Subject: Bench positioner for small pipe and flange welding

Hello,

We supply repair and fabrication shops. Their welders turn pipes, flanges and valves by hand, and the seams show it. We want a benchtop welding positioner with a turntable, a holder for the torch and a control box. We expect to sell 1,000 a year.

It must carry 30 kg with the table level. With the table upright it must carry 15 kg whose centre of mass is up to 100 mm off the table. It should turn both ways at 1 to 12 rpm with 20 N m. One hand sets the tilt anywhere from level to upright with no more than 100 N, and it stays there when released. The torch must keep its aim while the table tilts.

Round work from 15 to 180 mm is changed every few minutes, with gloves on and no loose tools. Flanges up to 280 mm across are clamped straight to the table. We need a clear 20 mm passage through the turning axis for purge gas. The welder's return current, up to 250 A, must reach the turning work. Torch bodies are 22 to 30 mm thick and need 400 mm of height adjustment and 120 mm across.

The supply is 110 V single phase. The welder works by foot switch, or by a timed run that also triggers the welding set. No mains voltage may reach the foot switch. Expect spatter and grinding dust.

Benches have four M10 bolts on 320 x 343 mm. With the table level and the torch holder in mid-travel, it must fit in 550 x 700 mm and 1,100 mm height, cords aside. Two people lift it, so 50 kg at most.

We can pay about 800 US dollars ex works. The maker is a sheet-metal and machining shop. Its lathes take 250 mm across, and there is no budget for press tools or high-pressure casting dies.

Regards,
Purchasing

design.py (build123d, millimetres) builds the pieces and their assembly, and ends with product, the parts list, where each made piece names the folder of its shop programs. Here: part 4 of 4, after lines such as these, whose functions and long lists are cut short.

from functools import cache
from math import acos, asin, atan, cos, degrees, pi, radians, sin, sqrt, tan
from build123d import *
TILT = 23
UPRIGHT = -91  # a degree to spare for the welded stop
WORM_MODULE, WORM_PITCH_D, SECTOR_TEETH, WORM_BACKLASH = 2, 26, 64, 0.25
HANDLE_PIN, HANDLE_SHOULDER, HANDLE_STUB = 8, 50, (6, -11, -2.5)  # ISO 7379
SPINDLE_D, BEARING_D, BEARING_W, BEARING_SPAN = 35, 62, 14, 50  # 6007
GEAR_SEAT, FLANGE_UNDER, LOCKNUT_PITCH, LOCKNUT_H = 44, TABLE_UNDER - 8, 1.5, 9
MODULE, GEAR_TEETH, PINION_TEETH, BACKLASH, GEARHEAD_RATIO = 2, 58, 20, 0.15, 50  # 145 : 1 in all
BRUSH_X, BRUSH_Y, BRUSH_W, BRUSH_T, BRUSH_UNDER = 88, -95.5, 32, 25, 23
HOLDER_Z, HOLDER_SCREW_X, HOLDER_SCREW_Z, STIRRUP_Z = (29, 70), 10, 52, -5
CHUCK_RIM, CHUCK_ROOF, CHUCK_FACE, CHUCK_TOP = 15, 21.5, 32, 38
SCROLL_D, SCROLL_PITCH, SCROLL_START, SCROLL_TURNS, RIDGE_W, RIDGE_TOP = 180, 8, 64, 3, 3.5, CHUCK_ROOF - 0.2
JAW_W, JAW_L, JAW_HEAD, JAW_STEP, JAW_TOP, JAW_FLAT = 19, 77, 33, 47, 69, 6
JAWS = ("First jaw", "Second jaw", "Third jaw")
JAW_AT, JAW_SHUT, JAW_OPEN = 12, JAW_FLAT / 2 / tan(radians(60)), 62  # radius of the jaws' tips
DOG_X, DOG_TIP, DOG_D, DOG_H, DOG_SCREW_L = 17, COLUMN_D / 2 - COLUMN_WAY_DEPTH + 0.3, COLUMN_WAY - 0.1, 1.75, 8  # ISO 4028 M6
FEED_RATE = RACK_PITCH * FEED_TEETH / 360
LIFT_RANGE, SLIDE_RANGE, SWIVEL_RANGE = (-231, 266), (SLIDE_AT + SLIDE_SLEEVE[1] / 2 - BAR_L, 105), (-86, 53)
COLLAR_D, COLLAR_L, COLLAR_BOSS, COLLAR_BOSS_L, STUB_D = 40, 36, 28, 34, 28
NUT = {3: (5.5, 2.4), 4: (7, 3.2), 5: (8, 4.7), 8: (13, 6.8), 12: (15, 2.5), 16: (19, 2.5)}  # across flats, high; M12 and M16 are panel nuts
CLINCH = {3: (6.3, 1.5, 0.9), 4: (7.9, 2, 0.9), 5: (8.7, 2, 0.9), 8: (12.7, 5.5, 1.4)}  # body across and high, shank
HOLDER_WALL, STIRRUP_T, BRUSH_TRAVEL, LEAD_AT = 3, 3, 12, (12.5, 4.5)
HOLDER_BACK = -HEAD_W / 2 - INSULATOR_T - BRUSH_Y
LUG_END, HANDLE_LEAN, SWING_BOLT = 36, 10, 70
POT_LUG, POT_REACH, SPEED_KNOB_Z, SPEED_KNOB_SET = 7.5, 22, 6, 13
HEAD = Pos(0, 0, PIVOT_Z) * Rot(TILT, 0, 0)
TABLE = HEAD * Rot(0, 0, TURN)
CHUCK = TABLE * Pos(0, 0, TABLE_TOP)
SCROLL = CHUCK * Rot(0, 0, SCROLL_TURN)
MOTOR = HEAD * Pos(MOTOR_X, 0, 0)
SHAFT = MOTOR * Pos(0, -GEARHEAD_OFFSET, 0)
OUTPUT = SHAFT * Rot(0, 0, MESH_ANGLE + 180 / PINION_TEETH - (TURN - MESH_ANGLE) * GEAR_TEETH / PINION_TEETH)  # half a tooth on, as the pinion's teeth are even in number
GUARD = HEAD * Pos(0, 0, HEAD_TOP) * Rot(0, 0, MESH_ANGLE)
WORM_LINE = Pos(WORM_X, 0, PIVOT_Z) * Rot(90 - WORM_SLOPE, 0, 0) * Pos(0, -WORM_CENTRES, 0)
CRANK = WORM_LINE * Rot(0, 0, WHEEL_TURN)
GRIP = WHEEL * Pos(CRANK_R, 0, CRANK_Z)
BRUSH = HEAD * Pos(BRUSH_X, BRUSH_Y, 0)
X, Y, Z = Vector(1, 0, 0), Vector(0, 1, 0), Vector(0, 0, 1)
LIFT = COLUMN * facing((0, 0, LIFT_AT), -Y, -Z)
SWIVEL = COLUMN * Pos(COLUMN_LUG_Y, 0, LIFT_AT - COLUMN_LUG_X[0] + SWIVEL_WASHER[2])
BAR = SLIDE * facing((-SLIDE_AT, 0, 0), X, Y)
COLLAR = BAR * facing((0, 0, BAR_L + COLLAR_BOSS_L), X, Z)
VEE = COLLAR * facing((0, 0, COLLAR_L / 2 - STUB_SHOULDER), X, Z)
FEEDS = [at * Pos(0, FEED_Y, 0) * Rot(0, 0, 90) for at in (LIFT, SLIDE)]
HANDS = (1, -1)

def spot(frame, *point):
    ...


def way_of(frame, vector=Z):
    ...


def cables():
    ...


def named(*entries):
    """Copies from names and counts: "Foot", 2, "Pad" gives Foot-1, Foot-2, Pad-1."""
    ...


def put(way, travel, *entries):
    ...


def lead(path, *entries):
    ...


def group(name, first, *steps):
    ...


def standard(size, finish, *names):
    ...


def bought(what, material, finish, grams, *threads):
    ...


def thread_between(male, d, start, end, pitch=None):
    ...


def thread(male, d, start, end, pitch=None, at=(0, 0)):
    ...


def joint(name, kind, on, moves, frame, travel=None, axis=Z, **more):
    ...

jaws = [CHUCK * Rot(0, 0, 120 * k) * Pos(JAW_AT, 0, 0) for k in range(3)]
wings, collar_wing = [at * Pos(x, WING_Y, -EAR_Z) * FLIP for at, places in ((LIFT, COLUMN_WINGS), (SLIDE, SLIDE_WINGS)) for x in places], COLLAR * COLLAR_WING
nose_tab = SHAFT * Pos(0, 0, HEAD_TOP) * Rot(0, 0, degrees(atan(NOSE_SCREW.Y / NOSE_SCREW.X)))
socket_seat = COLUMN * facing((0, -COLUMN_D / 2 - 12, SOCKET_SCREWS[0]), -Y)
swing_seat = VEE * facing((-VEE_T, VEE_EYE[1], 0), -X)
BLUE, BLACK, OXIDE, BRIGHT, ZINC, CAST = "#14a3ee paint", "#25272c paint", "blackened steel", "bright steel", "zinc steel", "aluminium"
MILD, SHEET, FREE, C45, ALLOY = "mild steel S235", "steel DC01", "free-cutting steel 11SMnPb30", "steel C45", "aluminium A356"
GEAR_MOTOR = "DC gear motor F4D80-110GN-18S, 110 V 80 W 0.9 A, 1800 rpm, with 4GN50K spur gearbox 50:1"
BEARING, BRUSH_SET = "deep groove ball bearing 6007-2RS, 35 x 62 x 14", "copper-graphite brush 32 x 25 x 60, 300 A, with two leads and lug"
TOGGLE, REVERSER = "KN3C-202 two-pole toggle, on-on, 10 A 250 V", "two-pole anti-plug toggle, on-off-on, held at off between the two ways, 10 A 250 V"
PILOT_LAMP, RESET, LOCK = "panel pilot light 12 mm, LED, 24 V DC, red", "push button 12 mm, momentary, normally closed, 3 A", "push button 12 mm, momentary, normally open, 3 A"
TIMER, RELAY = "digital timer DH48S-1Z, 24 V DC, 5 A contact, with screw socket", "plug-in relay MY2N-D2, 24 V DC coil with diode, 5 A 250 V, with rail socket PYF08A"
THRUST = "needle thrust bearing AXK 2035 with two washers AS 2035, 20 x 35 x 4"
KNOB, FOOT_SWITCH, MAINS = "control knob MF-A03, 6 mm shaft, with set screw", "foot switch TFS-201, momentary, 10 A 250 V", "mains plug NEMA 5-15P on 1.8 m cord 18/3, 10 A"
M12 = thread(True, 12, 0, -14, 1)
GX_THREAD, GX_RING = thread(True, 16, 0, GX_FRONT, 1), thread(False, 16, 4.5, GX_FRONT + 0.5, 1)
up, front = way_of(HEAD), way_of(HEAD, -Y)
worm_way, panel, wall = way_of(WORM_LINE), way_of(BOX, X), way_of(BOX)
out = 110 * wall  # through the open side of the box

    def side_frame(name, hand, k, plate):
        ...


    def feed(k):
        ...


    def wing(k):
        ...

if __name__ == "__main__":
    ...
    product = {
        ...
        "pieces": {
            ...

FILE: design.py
            **standard("ISO7045 M4x8", ZINC, "Cover screw"),
            **standard("ISO7045 M4x6", ZINC, "Wall screw"),
            **standard("ISO7045 M4x12", ZINC, "Earth screw"),
            **standard("ISO7045 M3x6", ZINC, "Board screw", "Drive lid screw"),
            **standard("ISO4026 M6x10", OXIDE, "Gear set screw"),
            **standard("ISO4026 M4x6", OXIDE, "Speed knob screw"),
            **standard("ISO4026 M5x6", OXIDE, "Pinion set screw", "Knob set screw"),
            **standard("ISO7089 M8", OXIDE, "Face washer", "Cap washer", "Insulator washer", "Tie rod washer"),
            **standard("ISO7089 M5", ZINC, "Motor washer"),
            **standard("ISO7089 M8", ZINC, "Arm washer", "Swing bolt washer"),
            **standard("DIN137 M8", ZINC, "Clamp washer"),
            **standard("ISO4032 M8", ZINC, "Swing bolt nut"),
            **standard("ISO4032 M5", ZINC, "Motor nut"),
            **standard("ISO4032 M4", ZINC, "Earth nut", "Rail nut"),
            **standard("ISO4032 M3", ZINC, "Inlet nut"),
            **standard("ISO2338 6x36", BRIGHT, "Sector dowel"),
            **standard("ISO2338 5x20", BRIGHT, "Block dowel"),
            **standard("CLINCH M5", ZINC, "Guard nut", "Gearhead nut"),
            **standard("CLINCH M4", ZINC, "Cover nut", "Drive base nut"),
            **standard("CLINCH M3", ZINC, "Drive lid nut"),
            **standard("STANDOFF M3x8", ZINC, "Board post"),
            **dict.fromkeys(("Belly nut", "Skirt nut"), bought("self-clinching nut M8, knurled shank", "steel", ZINC, 4, thread(False, 8, CLINCH[8][1], -CLINCH[8][2]))),
            "Stop pin": bought("hardened dowel pin 12 m6 x 36, steel, DIN 6325", "hardened steel, 60 HRC", BRIGHT, 32),
            "Cover stud": bought("weld stud M4 x 8, ISO 13918 PT, steel 4.8, copper plated", MILD, "copper", 0.8, thread(True, 4, 2, 8)),
            "Handwheel key": bought("parallel key DIN6885 A 4 x 4 x 16, steel C45", C45, BRIGHT, 2),
            "Pinion key": bought("parallel key DIN6885 A 4 x 4 x 20, steel C45", C45, BRIGHT, 2.4),
            "Gear key": bought("parallel key DIN6885 A 12 x 8 x 25, steel C45", C45, BRIGHT, 17),
            "Handwheel washer": bought("large or penny washer M4, 16 x 1.2, zinc steel", "mild steel", ZINC, 1.8),
            "Handle screw": bought("shoulder screw 8 x 50, M6, ISO 7379, 12.9", "alloy steel 12.9", ZINC, 27, thread(True, *HANDLE_STUB)),
            "Bearing outer ring": bought(BEARING, "bearing steel", BRIGHT, 100),
            "Bearing inner ring": bought(BEARING, "bearing steel", BRIGHT, 55),
            "Thrust race": bought(THRUST, "bearing steel", BRIGHT, 5),
            "Thrust cage": bought(THRUST, "bearing steel", BRIGHT, 10),
            "Locknut": bought("self-locking shaft nut KMK 7, M35x1.5", "steel", BRIGHT, 70, thread(False, SPINDLE_D, 0, LOCKNUT_H, LOCKNUT_PITCH)),
            "Oiler": bought("press-in ball oiler 8 mm", "brass", "brass", 4),
            "Gearhead": bought(GEAR_MOTOR, "aluminium", "#c8c8c0 paint", 620),
            "Gearhead shaft": bought(GEAR_MOTOR, "steel", BRIGHT, 50),
            "Motor stator": bought(GEAR_MOTOR, "steel", "#26395c paint", 1150),
            "Motor armature": bought(GEAR_MOTOR, "steel and copper", "copper", 750),
            "Motor end cover": bought(GEAR_MOTOR, "aluminium", "#d8d6cc paint", 160),
            "Motor brush cap": bought(GEAR_MOTOR, "bakelite", "black plastic", 3),
            "Motor gland": bought(GEAR_MOTOR, "brass", "nickel", 14),
            "Brush holder": bought("slip ring brush holder 32 x 25 with spring stirrup", "aluminium", CAST, 70, *[thread_between(False, 5, *[(k * HOLDER_SCREW_X, y, HOLDER_SCREW_Z) for y in (HOLDER_BACK, BRUSH_T / 2 + 0.5)]) for k in HANDS]),
            "Brush spring": bought("compression spring DIN 2098, wire 1.2, outside 16, free length 58, 10 coils, 0.8 N/mm", "spring steel", ZINC, 4.1),
            "Earth brush": bought(BRUSH_SET, "copper-graphite", "#5a4438 paint", 230),
            "Earth lug": bought("twin-lead cable lug, 10.5 mm eye, 300 A", "copper, tinned", "tin", 18),
            "Column plug": bought("ribbed end plug for tube 30 x 4", "polyethylene", "grey plastic", 4),
            "Clamp handle": bought("ball-ended drop handle screw M8 x 29", "steel", "chrome", 73, thread(True, 8, -12, -29)),
            "Swivel washer": bought("friction washer 8.4 x 30 x 1, moulded brake lining", "friction lining", "#4a4038 plastic", 1.2),
            "Guide screw": bought("set screw with dog point ISO 4028 M6 x 8", "alloy steel 45H", OXIDE, 1.1, thread(True, 6, DOG_H, DOG_SCREW_L)),
            "Wing spacer": bought("round spacer 5.3 x 10 x 5, zinc steel", "steel", ZINC, 2.2),
            "Collar spacer": bought("round spacer 5.3 x 10 x 10, zinc steel", "steel", ZINC, 4.4),
            "Carriage wing screw": bought("wing screw M5 x 30, DIN 316, zinc steel", "steel", ZINC, 9.5, thread(True, 5, 0, -30)),
            "Collar wing screw": bought("wing screw M5 x 25, DIN 316, zinc steel", "steel", ZINC, 9, thread(True, 5, 0, -25)),
            "Collar pin": bought("slotted spring pin ISO 8752 4 x 24, heavy duty, 11.24 kN", "spring steel", OXIDE, 1.4),
            "Vee pin": bought("slotted spring pin ISO 8752 5 x 32, heavy duty", "spring steel", OXIDE, 3),
            "Swing bolt": bought("swing bolt M8 x 70, eye 5 mm", "steel", ZINC, 32, thread_between(True, 8, (-20, 0, 0), (-SWING_BOLT, 0, 0))),
            "Earth washer": bought("toothed lock washer DIN 6797 A M4", "spring steel", ZINC, 0.14),
            "Earth tag": bought("crimp ring terminal M4, 1.5 mm2", "copper, tinned", "tin", 1),
            "Relay rail": bought("DIN rail TH 35 x 7.5, 66 long", "steel", ZINC, 22),
            "Relay socket": bought(RELAY, "PBT", "black plastic", 32),
            "Relay": bought(RELAY, "PC", "clear", 35),
            "Control supply": bought("DIN rail power supply HDR-15-24, 110 V AC to 24 V DC, 0.63 A, isolated, class II", "PC", "#3c3c42 plastic", 78),
            "Tab receptacle": bought("fully insulated crimp receptacle 6.3 x 0.8, 1.5 mm2", "brass in a PA66 sleeve", "red plastic", 0.9),
            "Toggle switch": bought(TOGGLE, "thermoset plastic", "black plastic", 15),
            "Toggle lever": bought(TOGGLE, "brass", "chrome", 12, thread(True, 12, 0, 10, 1)),
            "Direction switch": bought(REVERSER, "thermoset plastic", "black plastic", 15),
            "Direction lever": bought(REVERSER, "brass", "chrome", 12, thread(True, 12, 0, 10, 1)),
            "Toggle washer": bought("panel washer 12.2 x 18 x 0.5", "brass", "nickel", 0.6),
            **dict.fromkeys(("Toggle nut", "Panel nut"), bought("hex lock nut M12x1, 15 across flats, 2.5 high", "brass", "nickel", 1.9, thread(False, 12, 0, NUT[12][1], 1))),
            "Pilot lamp": bought(PILOT_LAMP, "PA6", "black plastic", 4, M12),
            "Pilot lens": bought(PILOT_LAMP, "PC", "red plastic", 0.6),
            "Reset switch": bought(RESET, "PA6", "black plastic", 4, M12),
            "Reset button": bought(RESET, "PC", "green plastic", 0.6),
            "Lock switch": bought(LOCK, "PA6", "black plastic", 4, M12),
            "Lock button": bought(LOCK, "PC", "red plastic", 0.6),
            "Fuse holder": bought("panel fuse holder 5 x 20 with fuse T 3.15 A 250 V", "bakelite", "black plastic", 7, M12),
            "Potentiometer": bought("rotary potentiometer 24 mm, 10k linear, round shaft 21, M8", "zinc steel", ZINC, 22, thread(True, 8, 0, SPEED_KNOB_Z, 0.75)),
            "Potentiometer nut": bought("panel nut M8x0.75, 11 across flats", "brass", "nickel", 1, thread(False, 8, 0, 2, 0.75)),
            "Speed knob": bought(KNOB, "bakelite", "black plastic", 12, thread_between(False, 4, (0, -3, SPEED_KNOB_SET), (0, -12, SPEED_KNOB_SET))),
            "Speed knob cap": bought(KNOB, "aluminium", "aluminium", 0.5),
            "Timer": bought(TIMER, "ABS", "#b4b4b8 plastic", 170),
            "Timer display": bought(TIMER, "PC", "#8c1420 plastic", 1),
            "Timer thumbwheels": bought(TIMER, "ABS", "#3c3c42 plastic", 2),
            "Timer cover": bought(TIMER, "PC", "clear", 9),
            "Timer clip": bought("ratchet mounting clip for 48 x 48 panel instruments", "POM", "black plastic", 7),
            "Motor socket": bought("GX16 panel socket, reverse type, 3 shrouded contacts, 200 V, 7 A", "zinc alloy", "nickel", 12, GX_THREAD),
            "Signal socket": bought("GX16 panel socket, reverse type, 4 shrouded contacts, 200 V, 5 A", "zinc alloy", "nickel", 12, GX_THREAD),
            "Pedal socket": bought("GX16 panel socket, reverse type, 2 shrouded contacts, 200 V, 7 A", "zinc alloy", "nickel", 12, GX_THREAD),
            "Socket nut": bought("hex lock nut M16x1, 19 across flats, 2.5 high", "brass", "nickel", 2.6, thread(False, 16, 0, NUT[16][1], 1)),
            "Motor plug": bought("GX16 cable plug, reverse type, 3 pins, 200 V, 7 A", "zinc alloy", "nickel", 24, GX_RING),
            "Pedal plug": bought("GX16 cable plug, reverse type, 2 pins, 200 V, 7 A", "zinc alloy", "nickel", 24, GX_RING),
            "Mains inlet": bought("IEC appliance inlet C14, 10 A, screwed, 4.8 mm tabs", "PA6", "black plastic", 12),
            "Mains connector": bought("IEC connector C13, 10 A, moulded on the cord", "PVC", "black plastic", 28),
            "Mains plug": bought(MAINS, "PVC", "black plastic", 20),
            "Mains plug blades": bought(MAINS, "brass", "nickel", 7),
            "Pedal base": bought(FOOT_SWITCH, "ABS", "#3c3c42 plastic", 100),
            "Pedal treadle": bought(FOOT_SWITCH, "ABS", "black plastic", 25),
            "Hex key": bought("hexagon key 6 mm, ISO 2936", "chrome vanadium steel", ZINC, 29),
        },
        "bodies": {
            "frame": named("Foot", 2),
            "crank": named("Worm", "Thrust cage", "Handwheel key", "Handwheel", "Handwheel washer", "Handwheel screw", "Handle screw"),
            "grip": named("Handle"),
            "head": named(
                "Head channel", "End plate", 2, "Belly cover", "Belly nut", 4, "Skirt nut", 6, "Face washer", 4, "Face screw", 4, "Right trunnion", "Left trunnion",
                "Trunnion screw", 4, "Worm sector", "Sector hub screw", 2, "Sector screw", 2, "Sector dowel", "Stop pin", "Pivot cap", 2, "Cap washer", 2, "Cap screw", 2,
                "Bearing housing", "Housing screw", 4, "Bearing outer ring", 2, "Gearhead", "Motor stator", "Motor end cover", "Motor brush cap", 2,
                "Motor gland", "Gearhead screw", 2, "Gearhead nut", 2, "Motor screw", 2, "Motor washer", 4, "Motor nut", 2,
                "Gear guard", "Guard lid", "Guard tab", "Guard nose tab", "Guard screw", "Guard nut", "Insulator", "Insulator washer", 2,
                "Insulator screw", 2, "Brush holder", "Holder screw", 2, "Brush spring", "Earth lug", "Arm plate", "Arm washer", 4, "Arm screw", 4,
                "Torch arm", "Column socket", "Column screw", "Column", "Column plug",
            ),
            "brush": named("Earth brush"),
            "armature": named("Motor armature"),
            "pinion": named("Gearhead shaft", "Pinion key", "Motor pinion", "Pinion set screw"),
            "table": named(
                "Spindle", "Bearing inner ring", 2, "Bearing spacer", "Locknut", "Gear key", "Table gear", "Gear set screw", "Table", "Table screw", 4,
                "Chuck body", "Oiler", "Chuck screw", 3, "Scroll retainer", "Retainer screw", 3,
            ),
            "scroll": named("Scroll", "Chuck lever", 2),
            **{f"jaw {k + 1}": named(name) for k, name in enumerate(JAWS)},
            "column carriage": named("Column carriage", "Guide screw", "Swivel washer", "Wing spacer-1", "Carriage wing screw-1"),
            "slide carriage": named("Slide carriage", "Clamp washer", "Clamp handle", "Wing spacer-2", "Wing spacer-3", "Carriage wing screw-2", "Carriage wing screw-3"),
            **{name: named(f"Feed pinion-{k + 1}", f"Feed knob-{k + 1}", f"Knob set screw-{k + 1}") for k, name in enumerate(("lift knob", "slide knob"))},
            "bar": named("Slide bar", "Slide rack", "Rack screw", 2, "Torch collar", "Collar pin", "Collar spacer", "Collar wing screw"),
            "torch clamp": named("Vee body", "Vee cap", "Vee pin", 2, "Swing bolt", "Swing bolt washer", "Swing bolt nut"),
        },
        # The cap, handwheel, handle, retainer, rack, guide and set screws go in with thread locker; worm, sector and thrust bearing are greased
        "joins": [
            *[[f"Foot pad-{k + 1}", f"Foot-{k // 2 + 1}", "weld"] for k in range(4)],
            *[[*named(a, b), "weld"] for a, b in (
                ("Right side plate", "Foot-1"), ("Left side plate", "Foot-2"), ("End plate-1", "Head channel"), ("End plate-2", "Head channel"),
                ("Guard lid", "Gear guard"), ("Guard tab", "Gear guard"), ("Guard nose tab", "Gear guard"), ("Torch arm", "Arm plate"), ("Column socket", "Torch arm"),
                ("Chuck lever-1", "Scroll"), ("Chuck lever-2", "Scroll"), ("Stop lug-1", "Left side plate"), ("Stop lug-2", "Left side plate"),
                ("Block backing", "Left side plate"), ("Sector guard", "Left side plate"), ("Cover stud", "Box cover"),
            )],
            *[[f"{a}-{k}", f"{b}-{k}", "press"] for a, b in (("Pivot bush", "Pivot housing"), ("Worm bush", "Worm block")) for k in (1, 2)],
            *[[name, *named(seat), "press"] for seat, names in (
                ("Belly cover", named("Belly nut", 4)), ("Box chassis", named("Cover nut", 5)), ("Head channel", named("Skirt nut", 6, "Guard nut", "Gearhead nut", 2)),
                ("Drive base", named("Board post", 4, "Drive base nut", 2, "Drive lid nut", 2)), ("Worm sector", named("Stop pin")),
                ("Bearing housing", named("Bearing outer ring", 2)), ("Spindle", named("Bearing inner ring", 2)), ("End plate-2", named("Sector dowel")),
                ("Chuck body", named("Oiler")), ("Column", named("Column plug")), ("Torch collar", named("Collar pin")), ("Slide bar", named("Collar pin")),
                ("Vee body", ["Vee pin-1"]), ("Vee cap", ["Vee pin-2"]), ("Block backing", named("Block dowel", 2)),
                ("Toggle switch-1", named("Tab receptacle", 4)), ("Direction switch", named("Tab receptacle", 10)[4:]),
            ) for name in names],
            ["Mains connector-1", "Mains inlet-1", "press"],  # plugged in, and held by the springs of its contacts
            *[[*named(a, b), "press"] for a, b in (("Pilot lens", "Pilot lamp"), ("Timer display", "Timer"), ("Timer thumbwheels", "Timer"))],  # built in as sold
            ["Timer cover-1", "Timer-1", "press"],  # pushed on by hand, and pulled off to set the time
            ["Speed knob cap-1", "Speed knob-1", "glue"],
            *[[name, "Relay rail-1", "snap"] for name in named("Relay socket", 2, "Control supply")],
            ["Timer clip-1", "Timer-1", "clamp"],  # it ratchets along the timer's case up to the panel
        ],
        "joints": [
            # It works from level to upright, and parks tipped back. There the handle clears the table by 25 and the chuck's levers by 19.
            joint("tilt", "hinge", "frame", "head", HEAD, [UPRIGHT - TILT, 0], X, holds_by=named("Worm", "Worm sector")),
            joint("handwheel", "hinge", "frame", "crank", CRANK, [(UPRIGHT - TILT) * SECTOR_TEETH, 0]),
            joint("handle", "hinge", "crank", "grip", GRIP, holds_by="hand"),
            joint("turn", "hinge", "head", "table", TABLE),
            joint("pinion", "hinge", "head", "pinion", SHAFT),
            joint("armature", "hinge", "head", "armature", MOTOR),
            joint("brush", "slide", "head", "brush", BRUSH, [-BRUSH_TRAVEL, 0]),
            joint("scroll", "hinge", "table", "scroll", CHUCK, [(JAW_AT - r) * 360 / SCROLL_PITCH for r in (JAW_OPEN, JAW_SHUT)], holds_by=named("Scroll", "First jaw")),
            *[joint(f"jaw {k + 1}", "slide", "table", f"jaw {k + 1}", at, [JAW_SHUT - JAW_AT, JAW_OPEN - JAW_AT], X, comes_out=True) for k, at in enumerate(jaws)],
            joint("torch lift", "slide", "head", "column carriage", LIFT, LIFT_RANGE, -X, holds_by=named("Column carriage", "Column")),
            joint("lift knob", "hinge", "column carriage", "lift knob", FEEDS[0], holds_by=named("Column carriage", "Column")),
            joint("torch swivel", "hinge", "column carriage", "slide carriage", SWIVEL, SWIVEL_RANGE, holds_by=named("Slide carriage", "Swivel washer")),
            joint("torch slide", "slide", "slide carriage", "bar", BAR, SLIDE_RANGE, holds_by=named("Slide carriage", "Slide bar")),
            joint("slide knob", "hinge", "slide carriage", "slide knob", FEEDS[1], holds_by=named("Slide carriage", "Slide bar")),
            joint("torch angle", "turn-slide", "bar", "torch clamp", COLLAR, [0, COLLAR_L], comes_out=True, holds_by=named("Torch collar", "Vee body")),
        ],
        "stops": [
            *[{"joint": "tilt", "at": at, "between": named("Stop pin", lug)} for at, lug in zip((0, UPRIGHT - TILT), named("Stop lug", 2))],
            {"joint": "brush", "at": 0, "between": named("Earth brush", "Table")},
            {"joint": "brush", "at": -BRUSH_TRAVEL, "between": named("Earth brush", "Brush holder")},
            *[{"joint": "torch lift", "at": at, "between": named("Feed pinion-1", "Column")} for at in LIFT_RANGE],
            {"joint": "torch swivel", "at": SWIVEL_RANGE[0], "between": named("Slide carriage", "Column carriage")},
            {"joint": "torch swivel", "at": SWIVEL_RANGE[1], "between": named("Slide bar", "Feed knob")},
            {"joint": "torch slide", "at": SLIDE_RANGE[0], "between": named("Torch collar", "Slide carriage")},
            {"joint": "torch slide", "at": SLIDE_RANGE[1], "between": named("Slide rack", "Feed pinion-2")},
        ],
        "couples": [
            {"follows": "tilt", "drive": "handwheel", "ratio": 1 / SECTOR_TEETH, "between": named("Worm sector", "Worm")},
            {"follows": "pinion", "drive": "turn", "ratio": -GEAR_TEETH / PINION_TEETH, "between": named("Motor pinion", "Table gear")},
            {"follows": "armature", "drive": "pinion", "ratio": -GEARHEAD_RATIO, "between": named("Motor armature", "Gearhead shaft"), "unit": True},
            *[{"follows": f"jaw {k + 1}", "drive": "scroll", "ratio": -SCROLL_PITCH / 360, "between": named(name, "Scroll")} for k, name in enumerate(JAWS)],
            {"follows": "torch lift", "drive": "lift knob", "ratio": FEED_RATE, "between": named("Column", "Feed pinion-1")},
            {"follows": "torch slide", "drive": "slide knob", "ratio": FEED_RATE, "between": named("Slide rack", "Feed pinion-2")},
        ],
        "followers": [{"joint": "brush", "between": named("Earth brush", "Table"), "toward": 1}],
        "springs": [{"copy": "Brush spring-1", "from": ["head", spot(BRUSH, 0, 0, STIRRUP_Z)], "to": ["brush", spot(BRUSH, 0, 0, BRUSH_UNDER)]}],
        "drives": [{"joint": "turn", "by": named("Motor stator", "Motor armature"), "rated": 20, "peak": 22, "speed": 72, "brake": False}],
        "tools": [{"on": "Chuck body-1", "at": spot(CHUCK, 0, 0, JAW_TOP), "payload_kg": 30}],
        # Supply: 110 V AC, 1.2 A, by the cord, the inlet, a 3.15 A fuse in the live core and the two-pole power toggle, which stops everything. It feeds the drive board and the control supply.
        # Control rail: 24 V DC, 0.15 A, isolated, from the control supply to the pilot lamp, the pedal, the buttons, the timer and both relay coils.
        # On Foot the pedal pulls the run relay. On Auto, Lock starts the timer and both relays, and the weld relay holds itself in;
        # the timer's end, Reset, the mode toggle or a loss of power drops it, and only Lock starts it again.
        # The run relay lets the drive board chop; at rest it puts the board's brake resistor across the armature.
        # Armature rail: chopped from the 150 V link, up to 110 V and 0.5 A, from the drive board by the direction toggle, the motor socket and the three-core motor cord.
        # That limit is the gearhead's 8 N m, or 22 N m at the table after losses.
        # Logic rail: 15 V DC, 15 mA, not isolated from the mains, on the drive board, for its controller, the speed potentiometer and the run contact.
        # The weld relay closes the welder's trigger at the upper socket, a dry contact. Earth runs from the inlet to the stud, and on to the cover and the motor.
        # Every core in the box, the 24 V ones too, is insulated for 300 V.
        # Weld return: up to 300 A, from the table by the brush and its two leads to the lug.
        "cables": cables(),
        "order": [
            side_frame("right frame", 1, 1, "Right side plate"),
            side_frame("left frame", -1, 2, "Left side plate"),
            group("spindle", "Spindle", put(way_of(TABLE, X), 20, "Gear key"), put(-up, 120, "Table gear"), put(way_of(TABLE, Y), 20, "Gear set screw")),
            group(
                "cartridge", "Bearing housing", put(up, 30, "Bearing outer ring-1", "Bearing inner ring-1"), put(up, 110, "@spindle"), put(-up, 80, "Bearing spacer"),
                put(-up, 40, "Bearing outer ring-2", "Bearing inner ring-2"), put(-up, 30, "Locknut"),
            ),
            group("sector", "Worm sector", put(-X, 40, "Stop pin")),
            group("cover", "Box cover", *[put(-wall, 15, name) for name in named("Cover stud", "Earth tag-3", "Earth washer-2", "Earth nut-3")]),
            group("guard", "Gear guard", put(up, 20, "Guard lid"), put(way_of(GUARD, -X), 20, "Guard tab"), put(way_of(nose_tab, X), 20, "Guard nose tab")),
            group("belly", "Belly cover", put(front, 15, "Belly nut-1", "Belly nut-2"), put(-front, 15, "Belly nut-3", "Belly nut-4")),
            group(
                "earth contact", "Insulator", put(front, 20, "Brush holder"), put(-front, 30, "Holder screw", 2),
                put(up, 100, "Brush spring"), put(up, 70, "Earth brush"),
            ),
            group("arm", "Torch arm", put(-front, 20, "Arm plate"), put(up, 20, "Column socket")),
            group("scroll", "Scroll", put(way_of(SCROLL, X), 20, "Chuck lever-1"), put(way_of(SCROLL, -X), 20, "Chuck lever-2")),
            group(
                "chuck", "Chuck body", put(up, 20, "Oiler"), *[put(way_of(at, X), 100, name) for at, name in zip(jaws, JAWS)],
                put(-up, 30, "@scroll"), put(-up, 20, "Scroll retainer"), put(-up, 20, "Retainer screw", 3),
            ),
            *[group(f"block {k}", f"Worm block-{k}", put(hand * worm_way, 40, f"Worm bush-{k}")) for k, hand in zip((1, 2), HANDS)],
            group(
                "worm", "Worm", put(-worm_way, 40, "@block 1"), put(worm_way, 110, "Thrust cage", "Thrust race"), put(worm_way, 110, "@block 2"),
                put(way_of(CRANK, X), 15, "Handwheel key"),
            ),
            group(
                "torch clamp", "Vee body", put(way_of(VEE, X), 40, "Vee cap"), put(way_of(VEE), 40, "Vee pin-1"), put(way_of(VEE, -Y), 20, "Swing bolt"),
                put(way_of(VEE), 40, "Vee pin-2"), put(way_of(swing_seat), 60, "Swing bolt washer"), put(way_of(swing_seat), 60, "Swing bolt nut"),
            ),
            group(
                "torch slide", "Slide bar", put(way_of(BAR, X), 20, "Slide rack"), put(way_of(BAR, X), 20, "Rack screw", 2), put(-way_of(BAR), 170, "Slide carriage"),
                *feed(2), *wing(2), *wing(3), put(way_of(BAR), 30, "Torch collar"),
                put(way_of(COLLAR), 40, "Collar pin"), put(way_of(COLLAR), 50, "@torch clamp"), put(way_of(collar_wing), 20, "Collar spacer"), put(way_of(collar_wing), 40, "Collar wing screw"),
            ),
            group(
                "drive", "Drive base", put(-wall, 15, "Board post", 4), put(wall, 50, "Drive base nut", 2),
                *[lead([-k * 5 * panel, 20 * wall], name) for k, name in zip(HANDS, named("Drive lid nut", 2))], put(wall, 50, "Drive board"), put(wall, 50, "Board screw", 4),
                put(wall, 30, "Drive lid"), put(panel, 15, "Drive lid screw-1"), put(-panel, 15, "Drive lid screw-2"),
            ),
            group(
                "control box", "Box chassis", lead([-8 * Z, out], "Cover nut", 2),
                *[lead([-6 * wall, shift, out], f"Cover nut-{k}") for k, shift in ((3, 25 * Z), (4, 25 * Z), (5, 25 * panel))],
                *[lead([-12 * panel, 2 * Z, -20 * panel, out], f"{name} switch-{k}", f"{name} lever-{k}") for name, k in (("Toggle", 1), ("Direction", 1), ("Toggle", 2))],
                *[lead([11 * panel, -2 * Z, 25 * panel], name, 3) for name in ("Toggle washer", "Toggle nut")], lead([-12 * panel, out], "Tab receptacle", 10),
                put(panel, 30, "Pilot lamp", "Pilot lens"), put(panel, 30, "Reset switch", "Reset button"), put(panel, 30, "Lock switch", "Lock button"),
                *[lead([-35 * panel, out], name) for name in named("Panel nut", 3)], put(-panel, 35, "Fuse holder"), lead([35 * panel, out], "Panel nut-4"),
                lead([-45 * panel, out], "Potentiometer"), put(panel, 25, "Potentiometer nut"), put(panel, 25, "Speed knob", "Speed knob cap"), put(-Z, 12, "Speed knob screw"),
                put(panel, 95, "Timer", "Timer display", "Timer thumbwheels", "Timer cover"), lead([-95 * panel, 10 * Z, out], "Timer clip"),
                lead([30 * panel, out], "Motor socket", "Pedal socket", "Signal socket"), put(-panel, 20, "Socket nut", 3),
                put(-panel, 30, "Mains inlet"), put(-panel, 15, "Inlet screw", 2), *[lead([30 * panel, out], name) for name in named("Inlet nut", 2)],
                put(wall, 100, "@drive"), lead([70 * wall, 10 * Z, out], "Relay rail"), put(-wall, 15, "Wall screw", 4, "Earth screw"),
                *[lead([55 * wall, 15 * Z, out], name) for name in named("Rail nut", 2, "Earth washer", "Earth nut-1", "Earth tag", 2, "Earth nut-2")],
                lead([10 * Z, out], "Relay socket-1", "Relay-1"), put(wall, 100, "Relay socket-2", "Relay-2"), put(wall, 100, "Control supply"),
                put(wall, 110, "@cover"), put(Z, 15, "Cover screw", 2), put(wall, 15, "Cover screw-3", "Cover screw-4", "Cover screw-5"),
            ),
            {"put": named("Head channel")},
            put(X, 20, "End plate-1"), put(-X, 20, "End plate-2"),
            lead([10 * front, -50 * up], "Skirt nut", 2), lead([-10 * front, -50 * up], *named("Skirt nut", 6)[2:]), put(-up, 60, "Guard nut"), put(up, 15, "Gearhead nut", 2),
            put(-up, 110, "Gearhead", "Gearhead shaft", "Motor stator", "Motor armature", "Motor end cover", "Motor brush cap", 2, "Motor gland"),
            put(-up, 150, "Motor washer-3", "Motor washer-4"), put(-up, 200, "Motor screw", 2), put(way_of(OUTPUT, X), 15, "Pinion key"), put(up, 40, "Motor pinion"), put(way_of(OUTPUT, Y), 15, "Pinion set screw"),
            put(up, 110, "@cartridge"), put(-up, 80, "Housing screw", 4),
            put(up, 60, "@guard"), put(up, 80, "Gearhead screw", 2, "Guard screw"), *[lead([-35 * up, 60 * X], name) for name in named("Motor washer", 2, "Motor nut", 2)],
            lead([-48 * up, -300 * X], "@belly"),
            put(-front, 15, "Face washer", 4), put(-front, 25, "Face screw", 4),
            put(X, 15, "Right trunnion"), put(X, 25, "Trunnion screw", 4),
            put(-X, 15, "Left trunnion"), put(-X, 70, "@sector"), put(-X, 50, "Sector dowel"), put(-X, 50, "Sector hub screw", 2, "Sector screw", 2),
            put(front, 30, "@earth contact"), put(front, 15, "Insulator washer", 2), put(front, 25, "Insulator screw", 2), put(-up, 20, "Earth lug"),
            put(X, 60, "@right frame"), put(-X, 20, "Tie rod", 2), put(X, 30, "Tie rod washer", 2), put(X, 30, "Tie rod screw", 2),
            put(-X, 60, "@left frame"), put(-X, 30, "Tie rod washer-3", "Tie rod washer-4"), put(-X, 30, "Tie rod screw-3", "Tie rod screw-4"),
            *[put(hand * X, 25, f"{name}-{k}") for k, hand in zip((1, 2), HANDS) for name in ("Pivot cap", "Cap washer", "Cap screw")],
            put(way_of(WORM_LINE, -Y), 30, "@worm"), put(-X, 30, "Block dowel", 2), put(-X, 30, "Block screw", 4),
            put(worm_way, 35, "Handwheel"), put(worm_way, 15, "Handwheel washer"), put(worm_way, 20, "Handwheel screw"), put(worm_way, 15, "Handle"), put(worm_way, 80, "Handle screw"),
            put(up, 20, "Table"), put(up, 25, "Table screw", 4), put(up, 20, "@chuck"), put(up, 50, "Chuck screw", 3),
            put(front, 20, "@arm"), put(front, 15, "Arm washer", 4), put(front, 30, "Arm screw", 4),
            put(up, 60, "Column"), put(way_of(socket_seat), 20, "Column screw"), put(up, 320, "Column carriage"), put(way_of(LIFT), 15, "Guide screw"), put(up, 20, "Column plug"),
            *feed(1), *wing(1), put(up, 20, "Swivel washer"), put(up, 40, "@torch slide"), put(-up, 20, "Clamp washer"), put(-up, 40, "Clamp handle"),
            put(wall, 50, "@control box"), put(-panel, 30, "Motor plug", "Pedal plug", "Mains connector"),
            put(Z, 30, "Mains plug", "Mains plug blades"), put(Z, 30, "Pedal base", "Pedal treadle"), put(Z, 20, "Hex key"),
        ],
        "show": [
            {"move": {"scroll": -360, "handwheel": -TILT * SECTOR_TEETH}, "seconds": 1.2},
            {"move": {"handwheel": -68 * SECTOR_TEETH, "lift knob": -600, "slide knob": 400, "torch swivel": -25, "torch angle.turn": 40}, "seconds": 1.8},
            {"move": {"turn": 216}, "seconds": 3, "steady": True},
            {"move": {"handwheel": (UPRIGHT - TILT) * SECTOR_TEETH, "turn": 288}, "seconds": 1, "steady": True},
        ],
        "carries": [{"on": named("Chuck body"), "newtons": 300}],
        "beside": named("Hex key"),
        "spec": {
            "grams": 41700, "volts": 110, "watts": 80,
            "loads": [  # 15 kg on the upright table with the head's own weight; a hand on the crank; the same 15 kg across the jaws
                {"joint": "tilt", "newton_metres": 55}, {"joint": "handwheel", "newtons": 150}, {"on": "Chuck body-1", "newtons": 150, "way": -front, "at": spot(CHUCK, 0, 0, CHUCK_TOP)},
            ],
        },
    }
